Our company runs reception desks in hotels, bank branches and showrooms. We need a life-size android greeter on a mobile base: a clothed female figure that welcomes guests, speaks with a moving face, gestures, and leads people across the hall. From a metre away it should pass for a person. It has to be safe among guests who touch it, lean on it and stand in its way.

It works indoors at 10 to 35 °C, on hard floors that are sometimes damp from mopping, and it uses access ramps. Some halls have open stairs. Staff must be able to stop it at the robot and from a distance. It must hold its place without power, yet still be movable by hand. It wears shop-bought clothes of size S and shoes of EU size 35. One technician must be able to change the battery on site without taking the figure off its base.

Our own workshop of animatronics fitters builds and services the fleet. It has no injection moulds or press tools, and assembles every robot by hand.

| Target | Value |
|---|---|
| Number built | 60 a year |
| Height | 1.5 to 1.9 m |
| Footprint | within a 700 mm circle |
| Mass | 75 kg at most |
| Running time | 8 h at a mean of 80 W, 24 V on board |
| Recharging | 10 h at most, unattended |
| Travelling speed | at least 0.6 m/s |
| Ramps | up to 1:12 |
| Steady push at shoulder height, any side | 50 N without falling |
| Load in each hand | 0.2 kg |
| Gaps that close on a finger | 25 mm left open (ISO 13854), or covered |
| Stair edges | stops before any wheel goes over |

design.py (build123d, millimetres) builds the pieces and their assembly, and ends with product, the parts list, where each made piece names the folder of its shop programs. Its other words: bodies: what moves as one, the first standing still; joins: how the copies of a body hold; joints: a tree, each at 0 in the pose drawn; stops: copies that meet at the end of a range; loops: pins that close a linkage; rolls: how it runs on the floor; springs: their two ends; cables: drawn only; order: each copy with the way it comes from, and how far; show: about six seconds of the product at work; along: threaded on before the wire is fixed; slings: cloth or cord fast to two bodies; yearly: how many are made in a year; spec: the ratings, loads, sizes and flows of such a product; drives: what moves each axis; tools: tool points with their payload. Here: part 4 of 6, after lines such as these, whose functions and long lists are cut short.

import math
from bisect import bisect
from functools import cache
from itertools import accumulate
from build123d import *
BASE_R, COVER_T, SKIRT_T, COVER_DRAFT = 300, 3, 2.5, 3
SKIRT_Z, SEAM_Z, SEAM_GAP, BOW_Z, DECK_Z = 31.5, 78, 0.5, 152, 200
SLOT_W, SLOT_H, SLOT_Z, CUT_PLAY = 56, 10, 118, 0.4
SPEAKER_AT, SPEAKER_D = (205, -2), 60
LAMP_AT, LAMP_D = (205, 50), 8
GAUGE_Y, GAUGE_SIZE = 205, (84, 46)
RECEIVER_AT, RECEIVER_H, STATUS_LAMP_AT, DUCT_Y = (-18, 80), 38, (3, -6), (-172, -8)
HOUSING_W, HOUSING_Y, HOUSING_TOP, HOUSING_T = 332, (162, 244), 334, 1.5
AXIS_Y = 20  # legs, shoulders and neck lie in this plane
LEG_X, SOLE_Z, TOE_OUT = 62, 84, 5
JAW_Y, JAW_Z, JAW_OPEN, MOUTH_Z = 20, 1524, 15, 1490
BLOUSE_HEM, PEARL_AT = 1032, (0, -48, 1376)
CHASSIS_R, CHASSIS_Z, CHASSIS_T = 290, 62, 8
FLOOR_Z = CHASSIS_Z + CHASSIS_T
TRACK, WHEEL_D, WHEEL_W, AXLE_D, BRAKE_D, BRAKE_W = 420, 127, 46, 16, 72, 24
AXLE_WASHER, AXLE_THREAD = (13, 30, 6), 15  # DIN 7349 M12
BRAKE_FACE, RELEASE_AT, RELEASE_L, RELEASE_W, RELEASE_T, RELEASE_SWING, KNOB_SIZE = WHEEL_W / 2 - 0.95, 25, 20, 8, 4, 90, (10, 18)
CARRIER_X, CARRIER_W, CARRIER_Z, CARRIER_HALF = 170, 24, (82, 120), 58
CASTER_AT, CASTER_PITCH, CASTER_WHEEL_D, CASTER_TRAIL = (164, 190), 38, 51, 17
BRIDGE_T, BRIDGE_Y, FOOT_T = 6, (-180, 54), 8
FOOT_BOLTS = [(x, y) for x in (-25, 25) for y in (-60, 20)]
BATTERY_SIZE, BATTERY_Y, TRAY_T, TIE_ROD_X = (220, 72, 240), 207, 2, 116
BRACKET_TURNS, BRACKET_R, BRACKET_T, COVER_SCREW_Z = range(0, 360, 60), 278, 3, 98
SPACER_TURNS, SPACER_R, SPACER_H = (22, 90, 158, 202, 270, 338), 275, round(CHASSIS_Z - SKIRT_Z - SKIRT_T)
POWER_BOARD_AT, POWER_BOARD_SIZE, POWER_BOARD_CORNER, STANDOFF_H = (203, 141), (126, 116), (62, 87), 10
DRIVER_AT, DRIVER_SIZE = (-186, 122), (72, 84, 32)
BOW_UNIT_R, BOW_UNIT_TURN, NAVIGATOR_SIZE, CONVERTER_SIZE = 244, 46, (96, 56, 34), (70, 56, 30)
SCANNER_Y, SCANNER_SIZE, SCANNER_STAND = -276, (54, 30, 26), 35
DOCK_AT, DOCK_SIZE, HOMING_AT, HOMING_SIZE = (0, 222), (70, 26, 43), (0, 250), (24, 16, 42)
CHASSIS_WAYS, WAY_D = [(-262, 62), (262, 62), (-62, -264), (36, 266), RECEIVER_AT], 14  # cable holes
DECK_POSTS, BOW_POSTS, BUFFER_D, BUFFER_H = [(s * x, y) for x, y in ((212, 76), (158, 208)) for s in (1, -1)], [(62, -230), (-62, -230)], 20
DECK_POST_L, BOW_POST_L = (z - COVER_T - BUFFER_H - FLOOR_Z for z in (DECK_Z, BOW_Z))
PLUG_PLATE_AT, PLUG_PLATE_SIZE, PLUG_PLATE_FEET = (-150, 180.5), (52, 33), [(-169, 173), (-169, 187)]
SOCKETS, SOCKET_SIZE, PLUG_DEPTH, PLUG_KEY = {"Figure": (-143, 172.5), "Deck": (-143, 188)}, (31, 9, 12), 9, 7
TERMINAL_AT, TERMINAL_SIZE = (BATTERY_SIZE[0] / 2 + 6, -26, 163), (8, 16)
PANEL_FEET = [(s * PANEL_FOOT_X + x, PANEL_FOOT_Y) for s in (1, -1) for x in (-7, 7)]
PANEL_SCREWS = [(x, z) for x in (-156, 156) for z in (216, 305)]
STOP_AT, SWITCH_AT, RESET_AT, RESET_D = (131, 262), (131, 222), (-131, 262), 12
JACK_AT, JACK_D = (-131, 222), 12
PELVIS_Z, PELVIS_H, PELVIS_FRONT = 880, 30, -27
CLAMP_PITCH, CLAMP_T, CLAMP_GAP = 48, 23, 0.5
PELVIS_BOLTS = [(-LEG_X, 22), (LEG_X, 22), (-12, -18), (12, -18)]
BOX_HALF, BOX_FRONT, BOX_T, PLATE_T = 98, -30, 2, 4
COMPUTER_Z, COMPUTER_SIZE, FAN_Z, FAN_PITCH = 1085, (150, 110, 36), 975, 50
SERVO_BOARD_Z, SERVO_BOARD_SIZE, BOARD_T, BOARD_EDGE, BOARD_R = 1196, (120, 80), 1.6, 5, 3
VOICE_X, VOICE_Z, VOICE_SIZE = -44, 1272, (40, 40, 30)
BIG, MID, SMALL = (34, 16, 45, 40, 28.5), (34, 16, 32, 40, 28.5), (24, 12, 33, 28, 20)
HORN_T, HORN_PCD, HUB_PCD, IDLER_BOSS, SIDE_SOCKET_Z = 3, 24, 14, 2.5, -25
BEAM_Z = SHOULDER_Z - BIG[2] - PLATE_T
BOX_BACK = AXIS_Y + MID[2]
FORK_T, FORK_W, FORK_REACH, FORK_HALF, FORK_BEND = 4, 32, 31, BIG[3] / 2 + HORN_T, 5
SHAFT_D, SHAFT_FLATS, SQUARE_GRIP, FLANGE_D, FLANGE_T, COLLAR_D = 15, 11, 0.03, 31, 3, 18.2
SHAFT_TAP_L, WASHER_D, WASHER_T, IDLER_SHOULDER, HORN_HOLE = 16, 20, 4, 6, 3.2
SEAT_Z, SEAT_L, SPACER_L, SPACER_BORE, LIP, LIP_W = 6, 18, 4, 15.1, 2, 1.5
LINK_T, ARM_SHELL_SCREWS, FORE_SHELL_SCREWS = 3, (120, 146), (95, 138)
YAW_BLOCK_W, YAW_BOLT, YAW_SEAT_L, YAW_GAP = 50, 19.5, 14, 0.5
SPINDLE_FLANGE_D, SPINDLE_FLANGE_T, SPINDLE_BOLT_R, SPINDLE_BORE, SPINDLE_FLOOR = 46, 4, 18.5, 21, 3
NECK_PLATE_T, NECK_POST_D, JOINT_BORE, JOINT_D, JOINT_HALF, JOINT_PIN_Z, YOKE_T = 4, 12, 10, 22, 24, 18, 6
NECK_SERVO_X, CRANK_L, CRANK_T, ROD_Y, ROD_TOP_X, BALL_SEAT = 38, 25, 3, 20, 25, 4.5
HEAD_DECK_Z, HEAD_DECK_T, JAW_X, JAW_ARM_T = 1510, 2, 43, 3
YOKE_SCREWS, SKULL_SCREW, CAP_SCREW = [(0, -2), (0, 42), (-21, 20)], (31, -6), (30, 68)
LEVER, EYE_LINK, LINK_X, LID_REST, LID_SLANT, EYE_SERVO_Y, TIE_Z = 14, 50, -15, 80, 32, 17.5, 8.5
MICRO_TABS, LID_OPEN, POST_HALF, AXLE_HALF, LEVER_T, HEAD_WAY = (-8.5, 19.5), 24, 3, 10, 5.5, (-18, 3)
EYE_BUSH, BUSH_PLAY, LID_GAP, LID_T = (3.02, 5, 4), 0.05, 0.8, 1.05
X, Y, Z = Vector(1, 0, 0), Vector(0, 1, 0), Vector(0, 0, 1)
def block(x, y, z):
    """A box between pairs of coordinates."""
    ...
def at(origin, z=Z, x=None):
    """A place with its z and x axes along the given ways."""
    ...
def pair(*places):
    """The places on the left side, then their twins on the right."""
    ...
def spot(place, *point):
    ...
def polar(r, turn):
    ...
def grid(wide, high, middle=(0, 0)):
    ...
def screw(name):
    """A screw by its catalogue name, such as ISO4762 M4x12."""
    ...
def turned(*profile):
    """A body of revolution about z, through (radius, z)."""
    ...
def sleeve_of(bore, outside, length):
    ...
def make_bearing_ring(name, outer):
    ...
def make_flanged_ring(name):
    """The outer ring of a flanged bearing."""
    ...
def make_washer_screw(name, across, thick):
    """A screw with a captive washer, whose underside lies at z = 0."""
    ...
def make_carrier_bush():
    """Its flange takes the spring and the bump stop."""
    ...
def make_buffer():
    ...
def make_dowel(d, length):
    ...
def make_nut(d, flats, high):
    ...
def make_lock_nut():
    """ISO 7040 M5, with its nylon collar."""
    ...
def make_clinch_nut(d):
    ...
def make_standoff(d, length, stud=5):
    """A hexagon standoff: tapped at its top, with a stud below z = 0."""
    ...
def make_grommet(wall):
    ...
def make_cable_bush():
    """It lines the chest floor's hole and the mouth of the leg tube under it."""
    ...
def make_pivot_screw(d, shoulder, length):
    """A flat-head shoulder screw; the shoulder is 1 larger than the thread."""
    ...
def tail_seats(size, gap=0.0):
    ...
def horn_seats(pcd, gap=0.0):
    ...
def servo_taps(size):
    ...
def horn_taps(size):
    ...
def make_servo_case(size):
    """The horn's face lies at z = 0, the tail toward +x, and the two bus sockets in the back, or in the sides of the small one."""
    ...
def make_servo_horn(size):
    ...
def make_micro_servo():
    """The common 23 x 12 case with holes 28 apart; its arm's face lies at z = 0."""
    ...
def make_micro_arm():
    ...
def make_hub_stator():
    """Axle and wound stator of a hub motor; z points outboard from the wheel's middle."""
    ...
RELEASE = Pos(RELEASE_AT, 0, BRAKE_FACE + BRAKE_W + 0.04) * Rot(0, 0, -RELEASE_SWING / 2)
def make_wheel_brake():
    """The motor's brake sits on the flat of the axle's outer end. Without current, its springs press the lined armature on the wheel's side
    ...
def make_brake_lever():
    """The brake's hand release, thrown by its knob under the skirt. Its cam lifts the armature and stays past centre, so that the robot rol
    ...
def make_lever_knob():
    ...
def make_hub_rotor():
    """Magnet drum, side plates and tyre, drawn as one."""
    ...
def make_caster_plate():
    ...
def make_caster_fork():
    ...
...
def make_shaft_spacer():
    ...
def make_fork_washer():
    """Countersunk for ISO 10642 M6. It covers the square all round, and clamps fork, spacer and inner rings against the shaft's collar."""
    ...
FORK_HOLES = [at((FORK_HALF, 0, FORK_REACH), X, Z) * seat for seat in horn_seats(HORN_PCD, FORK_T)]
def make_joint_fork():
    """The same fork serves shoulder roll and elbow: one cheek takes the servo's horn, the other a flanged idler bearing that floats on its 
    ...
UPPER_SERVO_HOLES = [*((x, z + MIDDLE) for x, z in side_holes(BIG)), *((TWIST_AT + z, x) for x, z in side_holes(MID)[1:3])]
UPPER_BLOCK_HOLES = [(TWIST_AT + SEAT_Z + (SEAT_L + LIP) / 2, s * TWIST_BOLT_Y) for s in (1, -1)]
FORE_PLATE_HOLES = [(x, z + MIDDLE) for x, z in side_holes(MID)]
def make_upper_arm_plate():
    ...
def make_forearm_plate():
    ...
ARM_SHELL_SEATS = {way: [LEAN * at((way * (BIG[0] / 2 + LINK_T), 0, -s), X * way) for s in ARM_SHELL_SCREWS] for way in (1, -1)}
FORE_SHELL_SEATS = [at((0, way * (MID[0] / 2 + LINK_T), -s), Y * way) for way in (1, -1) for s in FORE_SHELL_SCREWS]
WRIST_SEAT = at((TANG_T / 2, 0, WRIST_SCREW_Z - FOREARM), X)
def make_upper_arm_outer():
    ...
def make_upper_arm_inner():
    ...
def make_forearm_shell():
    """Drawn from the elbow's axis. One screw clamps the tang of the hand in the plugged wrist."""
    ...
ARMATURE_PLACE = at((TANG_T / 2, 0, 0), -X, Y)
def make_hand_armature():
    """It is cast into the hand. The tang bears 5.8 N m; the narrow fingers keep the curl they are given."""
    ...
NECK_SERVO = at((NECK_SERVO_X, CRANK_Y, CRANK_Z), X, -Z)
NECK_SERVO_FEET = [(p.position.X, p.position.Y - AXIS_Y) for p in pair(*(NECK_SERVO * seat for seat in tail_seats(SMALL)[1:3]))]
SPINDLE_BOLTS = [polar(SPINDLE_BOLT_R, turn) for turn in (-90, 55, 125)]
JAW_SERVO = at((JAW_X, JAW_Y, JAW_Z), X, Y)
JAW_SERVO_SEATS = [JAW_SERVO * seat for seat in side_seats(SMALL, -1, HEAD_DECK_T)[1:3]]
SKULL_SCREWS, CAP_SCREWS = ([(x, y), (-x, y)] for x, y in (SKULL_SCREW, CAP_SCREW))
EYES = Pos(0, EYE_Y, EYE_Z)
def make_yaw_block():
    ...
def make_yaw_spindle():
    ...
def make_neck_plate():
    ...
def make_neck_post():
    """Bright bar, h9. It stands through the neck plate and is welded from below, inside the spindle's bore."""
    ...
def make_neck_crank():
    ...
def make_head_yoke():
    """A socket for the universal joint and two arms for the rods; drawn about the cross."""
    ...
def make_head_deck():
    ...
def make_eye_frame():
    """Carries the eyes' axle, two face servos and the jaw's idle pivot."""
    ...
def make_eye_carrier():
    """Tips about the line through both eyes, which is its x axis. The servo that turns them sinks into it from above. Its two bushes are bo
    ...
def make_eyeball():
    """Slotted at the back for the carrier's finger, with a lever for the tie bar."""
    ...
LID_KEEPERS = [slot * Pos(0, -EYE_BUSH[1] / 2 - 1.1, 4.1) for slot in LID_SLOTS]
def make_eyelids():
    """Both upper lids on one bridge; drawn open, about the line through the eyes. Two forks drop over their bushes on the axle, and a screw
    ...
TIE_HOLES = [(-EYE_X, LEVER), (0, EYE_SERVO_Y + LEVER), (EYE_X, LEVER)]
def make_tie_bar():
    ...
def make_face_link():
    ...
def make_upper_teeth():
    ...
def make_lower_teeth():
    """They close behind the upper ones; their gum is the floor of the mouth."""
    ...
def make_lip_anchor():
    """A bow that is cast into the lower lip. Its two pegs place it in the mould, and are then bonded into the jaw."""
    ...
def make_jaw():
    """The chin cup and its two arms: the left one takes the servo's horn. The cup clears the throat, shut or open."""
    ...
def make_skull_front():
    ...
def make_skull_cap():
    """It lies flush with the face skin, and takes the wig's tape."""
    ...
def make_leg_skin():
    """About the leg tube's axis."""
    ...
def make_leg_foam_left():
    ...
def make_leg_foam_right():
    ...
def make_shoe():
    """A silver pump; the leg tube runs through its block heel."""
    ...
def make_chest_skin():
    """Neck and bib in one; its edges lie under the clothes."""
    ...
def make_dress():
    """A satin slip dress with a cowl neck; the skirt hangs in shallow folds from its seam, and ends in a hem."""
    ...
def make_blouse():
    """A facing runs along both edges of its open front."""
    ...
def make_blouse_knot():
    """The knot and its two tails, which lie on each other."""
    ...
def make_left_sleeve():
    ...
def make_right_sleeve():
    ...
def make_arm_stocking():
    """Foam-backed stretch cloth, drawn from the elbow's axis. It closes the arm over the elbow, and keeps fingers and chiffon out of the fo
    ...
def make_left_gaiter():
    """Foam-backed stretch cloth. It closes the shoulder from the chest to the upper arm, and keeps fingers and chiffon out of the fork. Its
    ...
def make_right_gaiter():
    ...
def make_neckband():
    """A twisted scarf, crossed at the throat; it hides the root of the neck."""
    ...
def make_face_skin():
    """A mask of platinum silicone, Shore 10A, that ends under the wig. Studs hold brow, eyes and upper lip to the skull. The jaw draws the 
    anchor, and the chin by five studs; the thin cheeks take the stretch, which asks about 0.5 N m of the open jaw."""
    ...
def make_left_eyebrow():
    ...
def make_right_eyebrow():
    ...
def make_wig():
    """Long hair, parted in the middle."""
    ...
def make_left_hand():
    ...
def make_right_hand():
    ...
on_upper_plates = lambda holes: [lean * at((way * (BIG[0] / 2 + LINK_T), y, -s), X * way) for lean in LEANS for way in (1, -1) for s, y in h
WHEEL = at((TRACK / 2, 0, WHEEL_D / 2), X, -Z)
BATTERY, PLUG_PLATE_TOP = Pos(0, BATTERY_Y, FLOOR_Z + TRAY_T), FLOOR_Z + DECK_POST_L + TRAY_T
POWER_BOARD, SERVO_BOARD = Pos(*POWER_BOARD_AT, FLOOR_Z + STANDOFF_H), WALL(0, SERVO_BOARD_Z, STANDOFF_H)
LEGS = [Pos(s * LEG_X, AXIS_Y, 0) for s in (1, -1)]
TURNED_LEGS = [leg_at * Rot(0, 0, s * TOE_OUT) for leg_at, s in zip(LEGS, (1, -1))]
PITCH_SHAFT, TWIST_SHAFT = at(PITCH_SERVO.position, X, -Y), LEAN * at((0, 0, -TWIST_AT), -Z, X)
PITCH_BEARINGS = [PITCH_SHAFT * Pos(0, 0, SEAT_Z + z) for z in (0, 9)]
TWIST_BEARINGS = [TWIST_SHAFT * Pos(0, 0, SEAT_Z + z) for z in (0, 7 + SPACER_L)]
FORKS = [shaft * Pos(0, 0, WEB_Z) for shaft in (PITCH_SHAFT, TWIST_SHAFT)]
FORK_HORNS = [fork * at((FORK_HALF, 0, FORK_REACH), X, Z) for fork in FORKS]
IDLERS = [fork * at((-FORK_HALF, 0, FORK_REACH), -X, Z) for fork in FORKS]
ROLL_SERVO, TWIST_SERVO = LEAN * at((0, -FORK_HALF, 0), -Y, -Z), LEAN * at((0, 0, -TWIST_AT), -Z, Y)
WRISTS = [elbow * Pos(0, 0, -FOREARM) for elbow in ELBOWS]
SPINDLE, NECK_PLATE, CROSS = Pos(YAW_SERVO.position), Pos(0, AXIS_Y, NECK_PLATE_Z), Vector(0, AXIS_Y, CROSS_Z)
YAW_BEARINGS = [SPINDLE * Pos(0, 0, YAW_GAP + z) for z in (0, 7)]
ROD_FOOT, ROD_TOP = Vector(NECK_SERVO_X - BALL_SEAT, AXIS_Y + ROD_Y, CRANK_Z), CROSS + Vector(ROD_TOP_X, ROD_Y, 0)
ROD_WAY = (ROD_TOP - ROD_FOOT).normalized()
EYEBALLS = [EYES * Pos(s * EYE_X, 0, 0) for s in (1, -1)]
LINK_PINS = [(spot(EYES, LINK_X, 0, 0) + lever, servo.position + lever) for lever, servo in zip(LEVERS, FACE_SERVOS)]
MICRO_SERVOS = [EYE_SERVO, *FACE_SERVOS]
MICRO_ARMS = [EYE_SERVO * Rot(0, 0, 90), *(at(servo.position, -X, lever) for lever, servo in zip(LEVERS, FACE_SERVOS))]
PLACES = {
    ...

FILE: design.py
    "Hub motor stator": pair(WHEEL),
    "Hub motor rotor": pair(WHEEL),
    "Wheel brake": pair(WHEEL),
    "Brake lever": [wheel * RELEASE for wheel in pair(WHEEL)],
    "Lever knob, thread lock": [wheel * RELEASE * Pos(RELEASE_L, 0, RELEASE_T) for wheel in pair(WHEEL)],
    "Axle washer": pair(at((CARRIER_X - CARRIER_W / 2, 0, WHEEL_D / 2), -X, Y)),
    "Axle nut, thread lock": pair(at((CARRIER_X - CARRIER_W / 2 - AXLE_WASHER[2], 0, WHEEL_D / 2), -X, Y)),
    "Axle set screw, thread lock": pair(at((CARRIER_X, 0, WHEEL_D / 2 - AXLE_D / 2 - 7), -Z, X)),
    "Battery tray": [Pos(0, BATTERY_Y, FLOOR_Z)],
    "Battery": [BATTERY],
    "Battery plug": [BATTERY * Pos(TERMINAL_AT)],
    "Tie rod": [Pos(*p, CHASSIS_Z + 265) for p in TIE_RODS],
    "Battery bar": [Pos(0, TIE_RODS[0][1], BATTERY_TOP)],
    "Tie rod nut": [Pos(*p, FLOOR_Z + TRAY_T) for p in TIE_RODS],
    "Bar nut": [Pos(*p, BATTERY_TOP + BRIDGE_T) for p in TIE_RODS],
    "Wheel driver": [DRIVER_PLACE],
    "Navigation computer": BOW_UNITS[:1],
    "Converter": BOW_UNITS[1:],
    "Dock contacts": [UNDER(*DOCK_AT)],
    "Dock sensor": [UNDER(*HOMING_AT)],
    "Cliff sensor": CLIFF_PLACES,
    "Unit screw, thread lock": [ear * Pos(0, 0, 2) for ear in UNIT_EARS],
    "Scanner standoff": [Pos(*p, FLOOR_Z) for p in SCANNER_FEET],
    "Range sensor": [Pos(0, SCANNER_Y, FLOOR_Z + SCANNER_STAND)],
    "Sensor screw": [ear * Pos(0, 0, 2) for ear in UNDER_EARS] + [Pos(*p, FLOOR_Z + SCANNER_STAND + 2) for p in SCANNER_FEET],
    "Receiver": [Pos(*RECEIVER_AT, FLOOR_Z)],
    "Status lamp": [Pos(*RECEIVER_AT, FLOOR_Z) * Pos(*STATUS_LAMP_AT, RECEIVER_H)],
    "Receiver screw": [UNDER(*p) for p in RECEIVER_FEET],
    "Board standoff": [Pos(*p, FLOOR_Z) for p in POWER_BOARD_FEET] + [WALL(*p) for p in SERVO_BOARD_FEET],
    "Power board": [POWER_BOARD],
    "Servo board": [SERVO_BOARD],
    "Board screw": [Pos(*p, FLOOR_Z + STANDOFF_H + BOARD_T) for p in POWER_BOARD_FEET] + [WALL(*p, STANDOFF_H + BOARD_T) for p in SERVO_BOARD_FEET],
    "Cover bracket": [Rot(0, 0, turn) * Pos(BRACKET_R, 0, FLOOR_Z) for turn in BRACKET_TURNS],
    "Bracket screw": [Pos(*polar(BRACKET_R, turn), FLOOR_Z + BRACKET_T) for turn in BRACKET_TURNS],
    "Deck post": [Pos(*p, FLOOR_Z) for p in DECK_POSTS + PLUG_PLATE_FEET],
    "Bow post": [Pos(*p, FLOOR_Z) for p in BOW_POSTS],
    "Deck buffer": [Pos(*p, FLOOR_Z + length) for length, posts in ((DECK_POST_L, DECK_POSTS), (BOW_POST_L, BOW_POSTS)) for p in posts],
    "Plug plate": [Pos(0, 0, FLOOR_Z + DECK_POST_L)],
    "Plug plate screw": [Pos(*p, PLUG_PLATE_TOP) for p in PLUG_PLATE_FEET],
    **{f"{name} {half}": [Pos(*p, PLUG_PLATE_TOP + z)] for name, p in SOCKETS.items() for half, z in (("socket", 0), ("plug", SOCKET_SIZE[2]))},
    "Skirt standoff": [UNDER(*polar(SPACER_R, turn)) for turn in SPACER_TURNS],
    "Skirt": [Pos()],
    "Skirt screw": [at((*polar(SPACER_R, turn), SKIRT_Z), -Z) for turn in SPACER_TURNS],
    "Deck cover": [Pos()],
    "Cover screw": COVER_SEATS,
    "Light band": [Pos()],
    "Slot window": [at((0, COVER_T + 2.9 - BASE_R, SLOT_Z), -Y, X)],
    "Deck speaker": pair(Pos(*SPEAKER_AT, DECK_Z)),
    "Presence sensor": pair(Pos(*LAMP_AT, DECK_Z)),
    "Ultrasonic sensor": SONAR_PLACES,
    "Rear hood": [HOOD_PLACE],
    "Hood nut": [at((x, HOUSING_Y[1] - HOUSING_T, z), -Y) for x, z in PANEL_SCREWS],
    "Charge gauge": [Pos(0, GAUGE_Y, HOUSING_TOP)],
    "Gauge display": [Pos(0, GAUGE_Y, HOUSING_TOP)],
    "Rear panel": [at((0, PANEL_Y, 0), -Y, X)],
    "Panel nut": [Pos(*p, DECK_Z + HOUSING_T) for p in PANEL_FEET],
    "Panel screw": [at((*p, DECK_Z - COVER_T), -Z) for p in PANEL_FEET],
    "Hood screw": [at((x, PANEL_Y, z), Y) for x, z in PANEL_SCREWS],
    "Emergency stop button": [at((STOP_AT[0], PANEL_Y, STOP_AT[1]), Y)],
    "Button ring nut": [at((STOP_AT[0], HOUSING_Y[1], STOP_AT[1]), -Y)],
    "Main switch": [at((SWITCH_AT[0], PANEL_Y, SWITCH_AT[1]), Y, X)],
    "Reset button": [at((RESET_AT[0], PANEL_Y, RESET_AT[1]), Y)],
    "Charging socket": [at((JACK_AT[0], PANEL_Y, JACK_AT[1]), Y)],
    # Legs and trunk
    "Foot plate": [leg_at * Pos(0, 0, SOLE_Z - FOOT_T) for leg_at in LEGS],
    "Leg tube": TURNED_LEGS,
    "Ankle grommet": TURNED_LEGS,
    "Foot bolt, thread lock": [leg_at * at((*p, FLOOR_Z), -Z) for leg_at in LEGS for p in FOOT_BOLTS],
    "Leg foam left": TURNED_LEGS,
    "Leg foam right": TURNED_LEGS,
    "Leg skin": TURNED_LEGS,
    "Shoe": TURNED_LEGS,
    "Pelvis beam": [Pos(0, AXIS_Y, PELVIS_Z)],
    "Leg clamp": [leg_at * Pos(0, 0, PELVIS_Z) for leg_at in LEGS],
    "Clamp bolt": [leg_at * Pos(0, 0, PELVIS_Z) * mouth for leg_at in LEGS for mouth in CLAMP_MOUTHS(0, -CLAMP_T)],
    "Chest floor": [Pos(0, 0, BOX_Z - PLATE_T)],
    "Chest box": [BOX_PLACE],

    "Wall nut": [WALL(*p, -BOX_T) * Rot(180, 0, 0) for p in WALL_NUTS],
    "Shell nut": [seat * at((0, 0, -BOX_T), -Z) for seats in SHELL_SEATS.values() for seat in seats],
    "Shoulder beam": [Pos(0, 0, BEAM_Z)],
    "Beam grommet": [Pos(*p, BEAM_Z) for p in BEAM_WAYS],
    "Cable bush": [Pos(LEG_X, AXIS_Y, BOX_Z)],
    "Pelvis bolt": [Pos(x, y + AXIS_Y, BOX_Z) for x, y in PELVIS_BOLTS],
    "Speech computer": [WALL(0, COMPUTER_Z)],
    "Chest speaker": [WALL(VOICE_X, VOICE_Z) * Rot(0, 0, 90)],
    "Chest unit screw": [WALL(*p, 2) for p in COMPUTER_EARS + VOICE_EARS],
    "Fan": [WALL(0, FAN_Z)],
    "Fan screw": [at((x, BOX_BACK + BOX_T, z), Y) for x, z in grid(FAN_PITCH, FAN_PITCH, (0, FAN_Z))],
    "Hip front": [Pos()],
    "Hip back": [Pos()],
    "Chest front": [Pos()],
    "Chest back": [Pos()],
    "Shell screw": [seat * Pos(0, 0, 2) for seats in SHELL_SEATS.values() for seat in seats],
    "Chest skin": [Pos()],
    "Microphone bar": [Pos()],
    "Floor camera": [Pos()],
    "Microphone plug": [USB_PLACE],
    "Microphone screw": [foot * Pos(0, 0, -11) for foot in MICROPHONE_FEET],
    # Arms
    "Pitch servo": pair(PITCH_SERVO),
    "Pitch horn": pair(PITCH_SERVO),
    "Pitch servo screw, thread lock": pair(*(PITCH_SERVO * seat for seat in tail_seats(BIG, PLATE_T))),
    "Shoulder block": pair(PITCH_SERVO * Pos(0, 0, SEAT_Z)),
    "Block bolt, thread lock": [at((*p, BEAM_Z), -Z) for p in BLOCK_BOLTS],
    "Pitch bearing outer": pair(*PITCH_BEARINGS),
    "Pitch bearing inner": pair(*PITCH_BEARINGS),
    "Joint shaft": pair(PITCH_SHAFT, TWIST_SHAFT),
    "Shaft screw, thread lock": pair(*(shaft * seat for shaft in (PITCH_SHAFT, TWIST_SHAFT) for seat in horn_seats(HORN_PCD, FLANGE_T))),
    "Shaft spacer": pair(PITCH_SHAFT * Pos(0, 0, SEAT_Z + SEAT_L), TWIST_SHAFT * Pos(0, 0, SEAT_Z + 7), TWIST_SHAFT * Pos(0, 0, SEAT_Z + SEAT_L)),
    "Joint fork": pair(*FORKS),
    "Fork washer": pair(*(fork * Pos(0, 0, FORK_T) for fork in FORKS)),
    "Fork screw, thread lock": pair(*(fork * Pos(0, 0, FORK_T + WASHER_T) for fork in FORKS)),
    "Roll servo": pair(ROLL_SERVO),
    "Roll horn": pair(FORK_HORNS[0]),
    "Horn screw, thread lock": pair(*(fork * hole for fork in FORKS for hole in FORK_HOLES)),
    "Idler bearing outer": pair(*IDLERS),
    "Idler bearing inner": pair(*IDLERS),
    "Idler screw, thread lock": pair(*(idler * Pos(0, 0, IDLER_BOSS - HORN_T + IDLER_SHOULDER) for idler in IDLERS)),
    "Upper arm plate": [lean * at((x, 0, 0), X, -Z) for lean in LEANS for x in (BIG[0] / 2, -BIG[0] / 2 - LINK_T)],
    "Upper arm screw, thread lock": on_upper_plates(UPPER_SERVO_HOLES),
    "Twist block screw, thread lock": on_upper_plates(UPPER_BLOCK_HOLES),
    "Twist servo": pair(TWIST_SERVO),
    "Twist horn": pair(TWIST_SERVO),
    "Twist block": pair(TWIST_SERVO * Pos(0, 0, SEAT_Z)),
    "Twist bearing outer": pair(*TWIST_BEARINGS),
    "Twist bearing inner": pair(*TWIST_BEARINGS),
    "Elbow servo": pair(FORK_HORNS[1]),
    "Elbow horn": pair(FORK_HORNS[1]),
    "Forearm plate": [elbow * at((0, y, 0), Y, -Z) for elbow in ELBOWS for y in (MID[0] / 2, -MID[0] / 2 - LINK_T)],
    "Forearm screw, thread lock": [elbow * at((x, way * (MID[0] / 2 + LINK_T), -s), Y * way) for elbow in ELBOWS for way in (1, -1) for s, x in FORE_PLATE_HOLES],
    "Upper arm outer": pair(SHOULDER),
    "Upper arm inner": pair(SHOULDER),
    "Arm shell screw": pair(*(seat * Pos(0, 0, 2) for seats in ARM_SHELL_SEATS.values() for seat in seats)),
    "Forearm shell": ELBOWS,
    "Forearm shell screw": [elbow * seat * Pos(0, 0, 2) for elbow in ELBOWS for seat in FORE_SHELL_SEATS],
    "Hand armature": [WRISTS[0] * ARMATURE_PLACE, WRISTS[1] * Rot(0, 0, 180) * ARMATURE_PLACE],
    "Left hand": WRISTS[:1],
    "Right hand": WRISTS[1:],
    "Wrist screw": [elbow * WRIST_SEAT for elbow in ELBOWS],
    "Arm stocking": pair(ELBOWS[0]),
    "Left gaiter": [Pos()],
    "Right gaiter": [Pos()],
    # Neck
    "Yaw servo": [YAW_SERVO],
    "Yaw horn": [YAW_SERVO],
    "Yaw servo screw, thread lock": [YAW_SERVO * seat for seat in tail_seats(MID, BOX_T)],
    "Yaw block": [at((0, AXIS_Y, BEAM_Z), -Z, X)],
    "Yaw block screw": [Pos(*p, BEAM_Z + PLATE_T) for p in grid(2 * YAW_BOLT, 2 * YAW_BOLT, (0, AXIS_Y))],
    "Yaw bearing outer": YAW_BEARINGS,
    "Yaw bearing inner": YAW_BEARINGS,
    "Yaw spindle": [SPINDLE],
    "Spindle screw, thread lock": [SPINDLE * seat for seat in horn_seats(HUB_PCD, SPINDLE_FLOOR)],
    "Neck plate": [NECK_PLATE],
    "Neck post": [NECK_PLATE],
    "Neck plate screw, thread lock": [NECK_PLATE * Pos(*p, NECK_PLATE_T) for p in SPINDLE_BOLTS],
    "Neck servo": pair(NECK_SERVO),
    "Neck horn": pair(NECK_SERVO),
    "Neck servo screw, thread lock": [NECK_PLATE * at((*p, 0), -Z) for p in NECK_SERVO_FEET],
    "Neck crank": pair(at(NECK_SERVO.position, X, Y)),
    "Crank screw, thread lock": pair(*(NECK_SERVO * seat for seat in horn_seats(HUB_PCD, CRANK_T))),
    "Lower joint hub": [at(CROSS, -Z, X)],
    "Joint cross": [Pos(CROSS)],
    "Upper joint hub": [at(CROSS, Z, Y)],
    "Post pin": [at(CROSS - Z * JOINT_PIN_Z - X * 11, X)],
    "Yoke pin": [at(CROSS + Z * JOINT_PIN_Z - Y * 15, Y)],
    "Rod ball": pair(at(ROD_FOOT, X, Y), at(ROD_TOP, X, Y)),
    "Rod end": pair(at(ROD_FOOT, ROD_WAY.cross(-Y), ROD_WAY), at(ROD_TOP, ROD_WAY.cross(-Y), -ROD_WAY)),
    "Push rod": pair(at((ROD_FOOT + ROD_TOP) / 2 + ROD_WAY * 50, ROD_WAY, Y)),
    "Rod nut": pair(at(ROD_FOOT + ROD_WAY * ROD_END_L, ROD_WAY, Y), at(ROD_TOP - ROD_WAY * ROD_END_L, -ROD_WAY, Y)),
    "Crank ball screw, thread lock": pair(at(ROD_FOOT - X * BALL_SEAT, -X, Y)),
    "Yoke ball screw": pair(at(ROD_TOP + X * BALL_SEAT, X, Y)),
    # Head
    "Head yoke": [Pos(CROSS)],
    "Head deck": [Pos(0, 0, HEAD_DECK_Z)],
    "Head grommet": [Pos(*HEAD_WAY, HEAD_DECK_Z)],
    "Yoke screw": [at((*p, HEAD_DECK_Z - YOKE_T), -Z) for p in YOKE_SCREWS],
    "Eye frame": [Pos()],
    "Jaw servo": [JAW_SERVO],
    "Jaw horn": [JAW_SERVO],
    "Jaw servo screw, thread lock": JAW_SERVO_SEATS,
    "Jaw": [Pos()],
    "Jaw screw, thread lock": [JAW_SERVO * seat for seat in horn_seats(HUB_PCD, JAW_ARM_T)],
    "Jaw pivot": [at((-JAW_X - 3.2, JAW_Y, JAW_Z), -X)],
    "Micro servo": MICRO_SERVOS,
    "Servo arm": MICRO_ARMS,
    "Micro servo screw": [servo * Pos(x, 0, -10.5) for servo in MICRO_SERVOS for x in MICRO_TABS],
    "Eye carrier": [EYES],
    "Eye axle": [EYES * at((-AXLE_HALF, 0, 0), X)],
    "Eye bush": pair(*(EYES * at((POST_HALF + BUSH_PLAY + k * (EYE_BUSH[2] + BUSH_PLAY), 0, 0), X, Y) for k in (0, 1))),
    "Eyeball": EYEBALLS,
    "Iris": [eye * at((0, 0, 0), -Y) for eye in EYEBALLS],
    "Eye pin": [eye * Pos(0, 0, -10) for eye in EYEBALLS],
    "Eyelids": [EYES],
    "Lid screw": [EYES * keeper for keeper in LID_KEEPERS],
    "Tie bar": [EYES * Pos(0, 0, TIE_Z + 0.15)],
    "Face link": [at(near - X * 0.15, -X, far - near) for near, far in LINK_PINS],
    "Link pivot": [EYES * Pos(*p, TIE_Z + 2.3) for p in TIE_HOLES[::2]] + [at(near - X * 2.3, -X) for near, _ in LINK_PINS],
    "Arm pivot, thread lock": [EYES * Pos(*TIE_HOLES[1], TIE_Z + 2.3)] + [at(far - X * 2.3, -X) for _, far in LINK_PINS],
    "Skull front": [Pos()],
    "Skull screw": [at((*p, HEAD_DECK_Z), -Z) for p in SKULL_SCREWS],
    "Skull cap": [Pos()],
    "Cap screw": [at((*p, HEAD_DECK_Z), -Z) for p in CAP_SCREWS],
    "Upper teeth": [Pos()],
    "Lower teeth": [Pos()],
    "Lip anchor": [Pos()],
    "Face skin": [Pos()],
    "Left eyebrow": [Pos()],
    "Right eyebrow": [Pos()],
    "Wig": [Pos()],
    # Clothes
    "Dress": [Pos()],
    "Blouse": [Pos()],
    "Blouse knot": [Pos()],
    "Left sleeve": [Pos()],
    "Right sleeve": [Pos()],
    "Neckband": [Pos()],
    "Pearl": [Pos(PEARL_AT)],
}


def placed(name, piece):
    return [place * piece for place in PLACES[name]]


if __name__ == "__main__":
    assembly = Compound(children=[
        *placed("Chassis", make_chassis()),  # Chassis
        *placed("Chassis grommet", make_grommet(CHASSIS_T)),  # Chassis grommet
        *placed("Foot bridge", make_foot_bridge()),  # Foot bridge
        *placed("Bridge bolt, thread lock", screw("ISO4762 M6x14")),  # Bridge bolt, thread lock
        *placed("Cable duct", make_cable_duct()),  # Cable duct
        *placed("Duct screw", screw("TAPPING 2.9x13")),  # Duct screw
        *placed("Caster plate", make_caster_plate()),  # Caster plate
        *placed("Caster fork", make_caster_fork()),  # Caster fork
        *placed("Caster wheel", make_caster_wheel()),  # Caster wheel
        *placed("Caster screw, thread lock", screw("ISO7380 M5x8")),  # Caster screw, thread lock
        *placed("Counterweight", make_counterweight()),  # Counterweight
        *placed("Weight bolt, thread lock", screw("ISO4762 M8x25")),  # Weight bolt, thread lock
        *placed("Stern skid", make_stern_skid()),  # Stern skid
        *placed("Skid bolt, thread lock", screw("ISO4762 M8x25")),  # Skid bolt, thread lock
        *placed("Wheel carrier", make_wheel_carrier()),  # Wheel carrier
        *placed("Carrier bush", make_carrier_bush()),  # Carrier bush
        *placed("Wheel post", make_wheel_post()),  # Wheel post
        *placed("Wheel spring", make_wheel_spring()),  # Wheel spring
        *placed("Post screw, thread lock", make_washer_screw("ISO4762 M6x20", 17, 2)),  # Post screw, thread lock
        *placed("Hub motor stator", make_hub_stator()),  # Hub motor stator
        *placed("Hub motor rotor", make_hub_rotor()),  # Hub motor rotor
        *placed("Wheel brake", make_wheel_brake()),  # Wheel brake
        *placed("Brake lever", make_brake_lever()),  # Brake lever
        *placed("Lever knob, thread lock", make_lever_knob()),  # Lever knob, thread lock
        *placed("Axle washer", sleeve_of(*AXLE_WASHER)),  # Axle washer
        *placed("Axle nut, thread lock", make_nut(12, 18, 6)),  # Axle nut, thread lock
        *placed("Axle set screw, thread lock", screw("ISO4026 M6x8")),  # Axle set screw, thread lock
        *placed("Battery tray", make_battery_tray()),  # Battery tray
        *placed("Battery", make_battery()),  # Battery
        *placed("Battery plug", make_battery_plug()),  # Battery plug
        *placed("Tie rod", turned((0, 0), (2.5, 0), (2.5, -265), (0, -265))),  # Tie rod
        *placed("Battery bar", make_battery_bar()),  # Battery bar
        *placed("Tie rod nut", make_nut(5, 8, 4.7)),  # Tie rod nut
        *placed("Bar nut", make_lock_nut()),  # Bar nut
        *placed("Wheel driver", make_boxed_unit(DRIVER_SIZE, 7)),  # Wheel driver
        *placed("Navigation computer", make_boxed_unit(NAVIGATOR_SIZE, 9)),  # Navigation computer
        *placed("Converter", make_boxed_unit(CONVERTER_SIZE, 6)),  # Converter
        *placed("Dock contacts", make_dock_contacts()),  # Dock contacts
        *placed("Dock sensor", make_dock_sensor()),  # Dock sensor
        *placed("Cliff sensor", make_cliff_sensor()),  # Cliff sensor
        *placed("Unit screw, thread lock", screw("ISO7380 M3x6")),  # Unit screw, thread lock
        *placed("Scanner standoff", make_standoff(3, SCANNER_STAND)),  # Scanner standoff
        *placed("Range sensor", make_boxed_unit(SCANNER_SIZE)),  # Range sensor
        *placed("Sensor screw", screw("ISO7380 M3x6")),  # Sensor screw
        *placed("Receiver", make_receiver()),  # Receiver
        *placed("Status lamp", make_panel_part(LAMP_D, LAMP_D + 2, 3, 4)),  # Status lamp
        *placed("Receiver screw", screw("ISO7380 M3x12")),  # Receiver screw
        *placed("Board standoff", make_standoff(3, STANDOFF_H)),  # Board standoff
        *placed("Power board", make_power_board()),  # Power board
        *placed("Servo board", make_servo_board()),  # Servo board
        *placed("Board screw", screw("ISO7380 M3x6")),  # Board screw
        *placed("Cover bracket", make_cover_bracket()),  # Cover bracket
        *placed("Bracket screw", screw("ISO7380 M4x8")),  # Bracket screw
        *placed("Deck post", make_standoff(5, DECK_POST_L, 7)),  # Deck post
        *placed("Bow post", make_standoff(5, BOW_POST_L, 7)),  # Bow post
        *placed("Deck buffer", make_buffer()),  # Deck buffer
        *placed("Plug plate", make_plug_plate()),  # Plug plate
        *placed("Plug plate screw", screw("ISO7380 M5x8")),  # Plug plate screw
        *placed("Figure socket", make_harness_socket(PLUG_KEY)),  # Figure socket
        *placed("Figure plug", make_harness_plug(PLUG_KEY)),  # Figure plug
        *placed("Deck socket", make_harness_socket(-PLUG_KEY)),  # Deck socket
        *placed("Deck plug", make_harness_plug(-PLUG_KEY)),  # Deck plug
        *placed("Skirt standoff", make_standoff(4, SPACER_H)),  # Skirt standoff
        *placed("Skirt", make_skirt()),  # Skirt
        *placed("Skirt screw", screw("ISO7380 M4x8")),  # Skirt screw
        *placed("Deck cover", make_deck_cover()),  # Deck cover
        *placed("Cover screw", screw("ISO10642 M3x8")),  # Cover screw
        *placed("Light band", make_light_band()),  # Light band
        *placed("Slot window", make_slot_window()),  # Slot window
        *placed("Deck speaker", make_deck_speaker()),  # Deck speaker
        *placed("Presence sensor", make_panel_part(LAMP_D, LAMP_D + 4, 2, 14)),  # Presence sensor
        *placed("Ultrasonic sensor", make_sonar()),  # Ultrasonic sensor
        *placed("Rear hood", make_rear_hood()),  # Rear hood
        *placed("Hood nut", make_clinch_nut(3)),  # Hood nut
        *placed("Charge gauge", make_gauge()),  # Charge gauge
        *placed("Gauge display", block((5.1 - GAUGE_SIZE[0] / 2, GAUGE_SIZE[0] / 2 - 5.1), (6.1 - GAUGE_SIZE[1] / 2, GAUGE_SIZE[1] / 2 - 6.1), (1, 2))),  # Gauge display
        *placed("Rear panel", make_rear_panel()),  # Rear panel
        *placed("Panel nut", make_clinch_nut(3)),  # Panel nut
        *placed("Panel screw", screw("ISO7380 M3x8")),  # Panel screw
        *placed("Hood screw", screw("ISO7380 M3x6")),  # Hood screw
        *placed("Emergency stop button", make_stop_button()),  # Emergency stop button
        *placed("Button ring nut", sleeve_of(22, 28, 6)),  # Button ring nut
        *placed("Main switch", make_main_switch()),  # Main switch
        *placed("Reset button", make_reset_button()),  # Reset button
        *placed("Charging socket", make_charging_socket()),  # Charging socket
        *placed("Foot plate", make_foot_plate()),  # Foot plate
        *placed("Leg tube", make_leg_tube()),  # Leg tube
        *placed("Ankle grommet", make_ankle_grommet()),  # Ankle grommet
        *placed("Foot bolt, thread lock", screw("ISO4762 M8x14")),  # Foot bolt, thread lock
        *placed("Leg foam left", make_leg_foam_left()),  # Leg foam left
        *placed("Leg foam right", make_leg_foam_right()),  # Leg foam right
        *placed("Leg skin", make_leg_skin()),  # Leg skin
        *placed("Shoe", make_shoe()),  # Shoe
        *placed("Pelvis beam", make_pelvis_beam()),  # Pelvis beam
        *placed("Leg clamp", make_leg_clamp()),  # Leg clamp
        *placed("Clamp bolt", screw("ISO4762 M8x40")),  # Clamp bolt
        *placed("Chest floor", make_chest_floor()),  # Chest floor
        *placed("Chest box", make_chest_box()),  # Chest box
        *placed("Wall nut", make_clinch_nut(3)),  # Wall nut
        *placed("Shell nut", make_clinch_nut(4)),  # Shell nut
        *placed("Shoulder beam", make_shoulder_beam()),  # Shoulder beam
        *placed("Beam grommet", make_grommet(PLATE_T)),  # Beam grommet
        *placed("Cable bush", make_cable_bush()),  # Cable bush
        *placed("Pelvis bolt", screw("ISO4762 M6x16")),  # Pelvis bolt
        *placed("Speech computer", make_boxed_unit(COMPUTER_SIZE, 13)),  # Speech computer
        *placed("Chest speaker", make_boxed_unit(VOICE_SIZE)),  # Chest speaker
        *placed("Chest unit screw", screw("ISO7380 M3x6")),  # Chest unit screw
        *placed("Fan", make_fan()),  # Fan
        *placed("Fan screw", screw("ISO7380 M3x12")),  # Fan screw
        *placed("Hip front", make_hip_front()),  # Hip front
        *placed("Hip back", make_hip_back()),  # Hip back
        *placed("Chest front", make_chest_front()),  # Chest front
        *placed("Chest back", make_chest_back()),  # Chest back
        *placed("Shell screw", screw("ISO7380 M4x8")),  # Shell screw
        *placed("Chest skin", make_chest_skin()),  # Chest skin
        *placed("Microphone bar", make_microphone()),  # Microphone bar
        *placed("Floor camera", make_floor_camera()),  # Floor camera
        *placed("Microphone plug", make_microphone_plug()),  # Microphone plug
        *placed("Microphone screw", screw("TAPPING 2.2x13")),  # Microphone screw
        *placed("Pitch servo", make_servo_case(BIG)),  # Pitch servo
        *placed("Pitch horn", make_servo_horn(BIG)),  # Pitch horn
        *placed("Pitch servo screw, thread lock", screw("ISO7380 M3x8")),  # Pitch servo screw, thread lock
        *placed("Shoulder block", make_shoulder_block()),  # Shoulder block
        *placed("Block bolt, thread lock", screw("ISO4762 M5x12")),  # Block bolt, thread lock
        *placed("Pitch bearing outer", make_bearing_ring("6002", True)),  # Pitch bearing outer
        *placed("Pitch bearing inner", make_bearing_ring("6002", False)),  # Pitch bearing inner
        *placed("Joint shaft", make_joint_shaft()),  # Joint shaft
        *placed("Shaft screw, thread lock", screw("ISO7380 M3x6")),  # Shaft screw, thread lock
        *placed("Shaft spacer", make_shaft_spacer()),  # Shaft spacer
        *placed("Joint fork", make_joint_fork()),  # Joint fork
        *placed("Fork washer", make_fork_washer()),  # Fork washer
        *placed("Fork screw, thread lock", screw("ISO10642 M6x16")),  # Fork screw, thread lock
        *placed("Roll servo", make_servo_case(BIG)),  # Roll servo
        *placed("Roll horn", make_servo_horn(BIG)),  # Roll horn
        *placed("Horn screw, thread lock", make_washer_screw("ISO7380 M3x8", 6, 1)),  # Horn screw, thread lock
        *placed("Idler bearing outer", make_flanged_ring("625")),  # Idler bearing outer
        *placed("Idler bearing inner", make_bearing_ring("625", False)),  # Idler bearing inner
        *placed("Idler screw, thread lock", make_pivot_screw(4, IDLER_SHOULDER, 6)),  # Idler screw, thread lock
        *placed("Upper arm plate", make_upper_arm_plate()),  # Upper arm plate
        *placed("Upper arm screw, thread lock", screw("ISO7380 M3x6")),  # Upper arm screw, thread lock
        *placed("Twist block screw, thread lock", screw("ISO7380 M3x8")),  # Twist block screw, thread lock
        *placed("Twist servo", make_servo_case(MID)),  # Twist servo
        *placed("Twist horn", make_servo_horn(MID)),  # Twist horn
        *placed("Twist block", make_twist_block()),  # Twist block
        *placed("Twist bearing outer", make_bearing_ring("6902", True)),  # Twist bearing outer
        *placed("Twist bearing inner", make_bearing_ring("6902", False)),  # Twist bearing inner
        *placed("Elbow servo", make_servo_case(MID)),  # Elbow servo
        *placed("Elbow horn", make_servo_horn(MID)),  # Elbow horn
        *placed("Forearm plate", make_forearm_plate()),  # Forearm plate
        *placed("Forearm screw, thread lock", screw("ISO7380 M3x6")),  # Forearm screw, thread lock
        *placed("Upper arm outer", make_upper_arm_outer()),  # Upper arm outer
        *placed("Upper arm inner", make_upper_arm_inner()),  # Upper arm inner
        *placed("Arm shell screw", screw("ISO7380 M3x6")),  # Arm shell screw
        *placed("Forearm shell", make_forearm_shell()),  # Forearm shell
        *placed("Forearm shell screw", screw("ISO7380 M3x6")),  # Forearm shell screw
        *placed("Hand armature", make_hand_armature()),  # Hand armature
        *placed("Left hand", make_left_hand()),  # Left hand
        *placed("Right hand", make_right_hand()),  # Right hand
        *placed("Wrist screw", screw("TAPPING 2.9x9.5")),  # Wrist screw
        *placed("Arm stocking", make_arm_stocking()),  # Arm stocking
        *placed("Left gaiter", make_left_gaiter()),  # Left gaiter
        *placed("Right gaiter", make_right_gaiter()),  # Right gaiter
        *placed("Yaw servo", make_servo_case(MID)),  # Yaw servo
        *placed("Yaw horn", make_servo_horn(MID)),  # Yaw horn
        *placed("Yaw servo screw, thread lock", screw("ISO7380 M3x6")),  # Yaw servo screw, thread lock
        *placed("Yaw block", make_yaw_block()),  # Yaw block
        *placed("Yaw block screw", screw("ISO4762 M4x12")),  # Yaw block screw
        *placed("Yaw bearing outer", make_bearing_ring("6805", True)),  # Yaw bearing outer
        *placed("Yaw bearing inner", make_bearing_ring("6805", False)),  # Yaw bearing inner
        *placed("Yaw spindle", make_yaw_spindle()),  # Yaw spindle
        *placed("Spindle screw, thread lock", screw("ISO7380 M3x6")),  # Spindle screw, thread lock
        *placed("Neck plate", make_neck_plate()),  # Neck plate
        *placed("Neck post", make_neck_post()),  # Neck post
        *placed("Neck plate screw, thread lock", screw("ISO7380 M3x8")),  # Neck plate screw, thread lock
        *placed("Neck servo", make_servo_case(SMALL)),  # Neck servo
        *placed("Neck horn", make_servo_horn(SMALL)),  # Neck horn
        *placed("Neck servo screw, thread lock", screw("ISO10642 M3x8")),  # Neck servo screw, thread lock
        *placed("Neck crank", make_neck_crank()),  # Neck crank
        *placed("Crank screw, thread lock", screw("ISO7380 M3x6")),  # Crank screw, thread lock
        *placed("Lower joint hub", make_joint_hub()),  # Lower joint hub
        *placed("Joint cross", make_joint_cross()),  # Joint cross
        *placed("Upper joint hub", make_joint_hub()),  # Upper joint hub
        *placed("Post pin", make_dowel(4, 22)),  # Post pin
        *placed("Yoke pin", make_dowel(4, 30)),  # Yoke pin
        *placed("Rod ball", make_rod_ball()),  # Rod ball
        *placed("Rod end", make_rod_end()),  # Rod end
        *placed("Push rod", turned((0, 0), (1.5, 0), (1.5, -100), (0, -100))),  # Push rod
        *placed("Rod nut", make_nut(3, 5.5, 2.4)),  # Rod nut
        *placed("Crank ball screw, thread lock", screw("ISO7380 M3x12")),  # Crank ball screw, thread lock
        *placed("Yoke ball screw", screw("TAPPING 2.9x19")),  # Yoke ball screw
        *placed("Head yoke", make_head_yoke()),  # Head yoke
        *placed("Head deck", make_head_deck()),  # Head deck
        *placed("Head grommet", make_grommet(HEAD_DECK_T)),  # Head grommet
        *placed("Yoke screw", screw("TAPPING 2.9x16")),  # Yoke screw
        *placed("Eye frame", make_eye_frame()),  # Eye frame
        *placed("Jaw servo", make_servo_case(SMALL)),  # Jaw servo
        *placed("Jaw horn", make_servo_horn(SMALL)),  # Jaw horn
        *placed("Jaw servo screw, thread lock", screw("ISO7380 M3x6")),  # Jaw servo screw, thread lock
        *placed("Jaw", make_jaw()),  # Jaw
        *placed("Jaw screw, thread lock", screw("ISO7380 M3x6")),  # Jaw screw, thread lock
        *placed("Jaw pivot", make_pivot_screw(3, 3.5, 6)),  # Jaw pivot
        *placed("Micro servo", make_micro_servo()),  # Micro servo
        *placed("Servo arm", make_micro_arm()),  # Servo arm
        *placed("Micro servo screw", screw("TAPPING 2.2x9.5")),  # Micro servo screw
        *placed("Eye carrier", make_eye_carrier()),  # Eye carrier
        *placed("Eye axle", make_dowel(3, 2 * AXLE_HALF)),  # Eye axle
        *placed("Eye bush", sleeve_of(*EYE_BUSH)),  # Eye bush
        *placed("Eyeball", make_eyeball()),  # Eyeball
        *placed("Iris", make_iris()),  # Iris
        *placed("Eye pin", make_dowel(2, 20)),  # Eye pin
        *placed("Eyelids", make_eyelids()),  # Eyelids
        *placed("Lid screw", screw("TAPPING 2.2x9.5")),  # Lid screw
        *placed("Tie bar", make_tie_bar()),  # Tie bar
        *placed("Face link", make_face_link()),  # Face link
        *placed("Link pivot", make_pivot_screw(2, 2.3, 5)),  # Link pivot
        *placed("Arm pivot, thread lock", make_pivot_screw(2, 2.3, 2)),  # Arm pivot, thread lock
        *placed("Skull front", make_skull_front()),  # Skull front
        *placed("Skull screw", screw("TAPPING 2.9x9.5")),  # Skull screw
        *placed("Skull cap", make_skull_cap()),  # Skull cap
        *placed("Cap screw", screw("TAPPING 2.9x9.5")),  # Cap screw
        *placed("Upper teeth", make_upper_teeth()),  # Upper teeth
        *placed("Lower teeth", make_lower_teeth()),  # Lower teeth
        *placed("Lip anchor", make_lip_anchor()),  # Lip anchor
        *placed("Face skin", make_face_skin()),  # Face skin
        *placed("Left eyebrow", make_left_eyebrow()),  # Left eyebrow
        *placed("Right eyebrow", make_right_eyebrow()),  # Right eyebrow
        *placed("Wig", make_wig()),  # Wig
        *placed("Dress", make_dress()),  # Dress
        *placed("Blouse", make_blouse()),  # Blouse
        *placed("Blouse knot", make_blouse_knot()),  # Blouse knot
        *placed("Left sleeve", make_left_sleeve()),  # Left sleeve
        *placed("Right sleeve", make_right_sleeve()),  # Right sleeve
        *placed("Neckband", make_neckband()),  # Neckband
        *placed("Pearl", Solid.make_sphere(6)),  # Pearl
    ])


# ---------------------------------------------------------------- the product

WHITE, IVORY, FLESH, ROSE, HAIR = "#e6e5f0 plastic", "#ece6d6 plastic", "#dfb7a2 plastic", "#e39aa6 fabric", "#2a252b fabric"
CASTER, HUB_MOTOR = "swivel caster 51 mm, 50 kg", "hub motor 127 mm 24 V 120 W, 3 N m, with Hall sensors, 1024-line encoder and spring-applied brake 4 N m with hand release and release switch"
SHOULDER_SERVO, ARM_SERVO = "bus servo 24 V, 12 N m, 350:1, with 12-bit magnetic encoder", "bus servo 24 V, 5.9 N m, 250:1, with 12-bit magnetic encoder"
HEAD_SERVO, MICRO_SERVO = "bus servo 24 V, 3 N m, 250:1, with 12-bit magnetic encoder", "metal-geared micro servo 5 V, 0.3 N m, with potentiometer"
UNIVERSAL_JOINT, ROD_END = "universal joint DIN 808 10 x 22", "ball rod end M3"
IDLER_BEARING = "flanged ball bearing F625ZZ 5 x 16 x 5"
RECEIVER = "remote control receiver with two stop contacts of 3 A and status lamp 12 V 0.5 W"
SENSOR_BAR = "array of four microphones with wide-angle camera and time-of-flight depth camera, USB-C 5 V 3 W"
GAUGE, BLOUSE = "battery gauge with blue display 24 V 0.3 W", "tie-front chiffon blouse, size S"


def made(folder, material, finish):
    return {"folder": folder, "material": material, "finish": finish}


def bought(name, material, finish, grams, **more):
    return {"bought": name, "material": material, "finish": finish, "grams": grams, **more}

def thread(d, mouth, depth, male=False, cuts=False):
    pitch = {2: 0.4, 3: 0.5, 4: 0.7, 5: 0.8, 6: 1, 12: 1.75, 22: 1}[d]
    return {"male": male, "d": d, "pitch": -pitch if cuts else pitch, "from": mouth.position, "to": spot(mouth, 0, 0, -depth)}


def servo_case(name, size, grams):
    return bought(name, "aluminium", "black paint", grams, threads=[thread(*tap) for tap in servo_taps(size)])


def servo_horn(name, size, grams):
    return bought(name, "steel", "steel", grams, threads=[thread(*tap) for tap in horn_taps(size)])


def standoff(d, length):
    return bought(f"hexagon standoff M{d} x {length}, male and female", "brass", "brass", round(d * length / 15, 1), threads=[thread(d, Pos(), 5, male=True), thread(d, Pos(0, 0, length), 8)])


def deck_post(length):
    return bought(f"hexagon standoff M5 x {length}, male and female", "steel", "zinc steel", round(0.43 * length), threads=[thread(5, Pos(), 7, male=True), thread(5, Pos(0, 0, length), 8)])


def hard_clinch_nut(d):
    """The kind for stainless sheet up to 90 HRB: the chest box is too hard for plain steel nuts."""
    return {"bought": f"CLINCH M{d}", "material": "hardened stainless steel", "finish": "stainless steel"}


def grommet(wall, hole=WAY_D):
    return bought(f"grommet for a hole of {hole} in a wall of {wall}", "rubber", "black rubber", round(0.08 * (wall + 6), 1))


def pivot(d, shoulder, length, cuts=True):
    return bought(f"flat-head shoulder screw M{d} x {shoulder} x {length}", "steel", "steel", d / 5, threads=[thread(d, Pos(0, 0, -shoulder), length, male=True, cuts=cuts)])


def of(*names, part=0, parts=1):
    """The copies of the pieces whose names run so up to a comma; with parts, only that share of each."""
    share = lambda name: len(PLACES[name]) // parts
    full = {name.partition(",")[0]: name for name in PLACES}
    return [f"{name}-{k + 1}" for name in (full[short] for short in names) for k in range(part * share(name), (part + 1) * share(name))]


def place_of(copy):
    name, _, number = copy.rpartition("-")
    return PLACES[name][int(number) - 1]


def put(copies, way=None, travel=40):
    """Steps that bring the copies in from one side; without a way, each comes along its own z, as a screw does."""
    ways = {}
    for copy in copies:
        ways.setdefault(tuple(round(v, 5) + 0.0 for v in (place_of(copy).z_axis.direction if way is None else way)), []).append(copy)
    return [{"put": some, "from": side, "travel": travel} for side, some in ways.items()]


def each(copies, way=None, travel=40):
    return [step for copy in copies for step in put([copy], way, travel)]


def group(name, steps, way, travel):
    return [{"group": name, "steps": steps}, {"put": ["@" + name], "from": way, "travel": travel}]


def worn(copies, how="opened"):
    return [{"put": [copy], "in_place": how} for copy in copies]


def hinge(name, on, moves, point, axis, span=None, **more):
    return {"name": name, "type": "hinge", "on": on, "moves": moves, "at": point, "axis": axis, **({"range": span} if span else {}), **more}


def drive(joint, case, output, rated, peak, speed, **more):
    return {"joint": joint, "by": [case, output], "rated": rated, "peak": peak, "speed": speed, **more}


def arm(side, *angles):
    return dict(zip((f"{side} {joint}" for joint in ("shoulder pitch", "shoulder roll", "arm twist", "elbow")), angles or (0, 0, 0, 0)))


def pose(seconds, move):
    return {"move": {"neck pitch": 0, "neck roll": 0, "eye pitch": 0, "lids": 0, "jaw": 0, **move}, "seconds": seconds}


BODIES, JOINTS, DRIVES, JOINS, LOOPS, STOPS, SPRINGS = {"frame": []}, [], [], [], [], [], []
WHEEL_STEPS, LEG_STEPS, SHOULDER_STEPS, ARM_STEPS, CRANK_STEPS, ROD_STEPS = [], [], [], [], [], []

for k, (x, y) in enumerate(CASTERS):
    fork, wheel = f"caster {k + 1} fork", f"caster {k + 1} wheel"
    BODIES |= {fork: [f"Caster fork-{k + 1}"], wheel: [f"Caster wheel-{k + 1}"]}
    JOINTS += [hinge(f"caster {k + 1} swivel", "frame", fork, (x, y, CHASSIS_Z - 7), Z), hinge(f"caster {k + 1} roll", fork, wheel, (x, y + CASTER_TRAIL, CASTER_WHEEL_D / 2), X)]
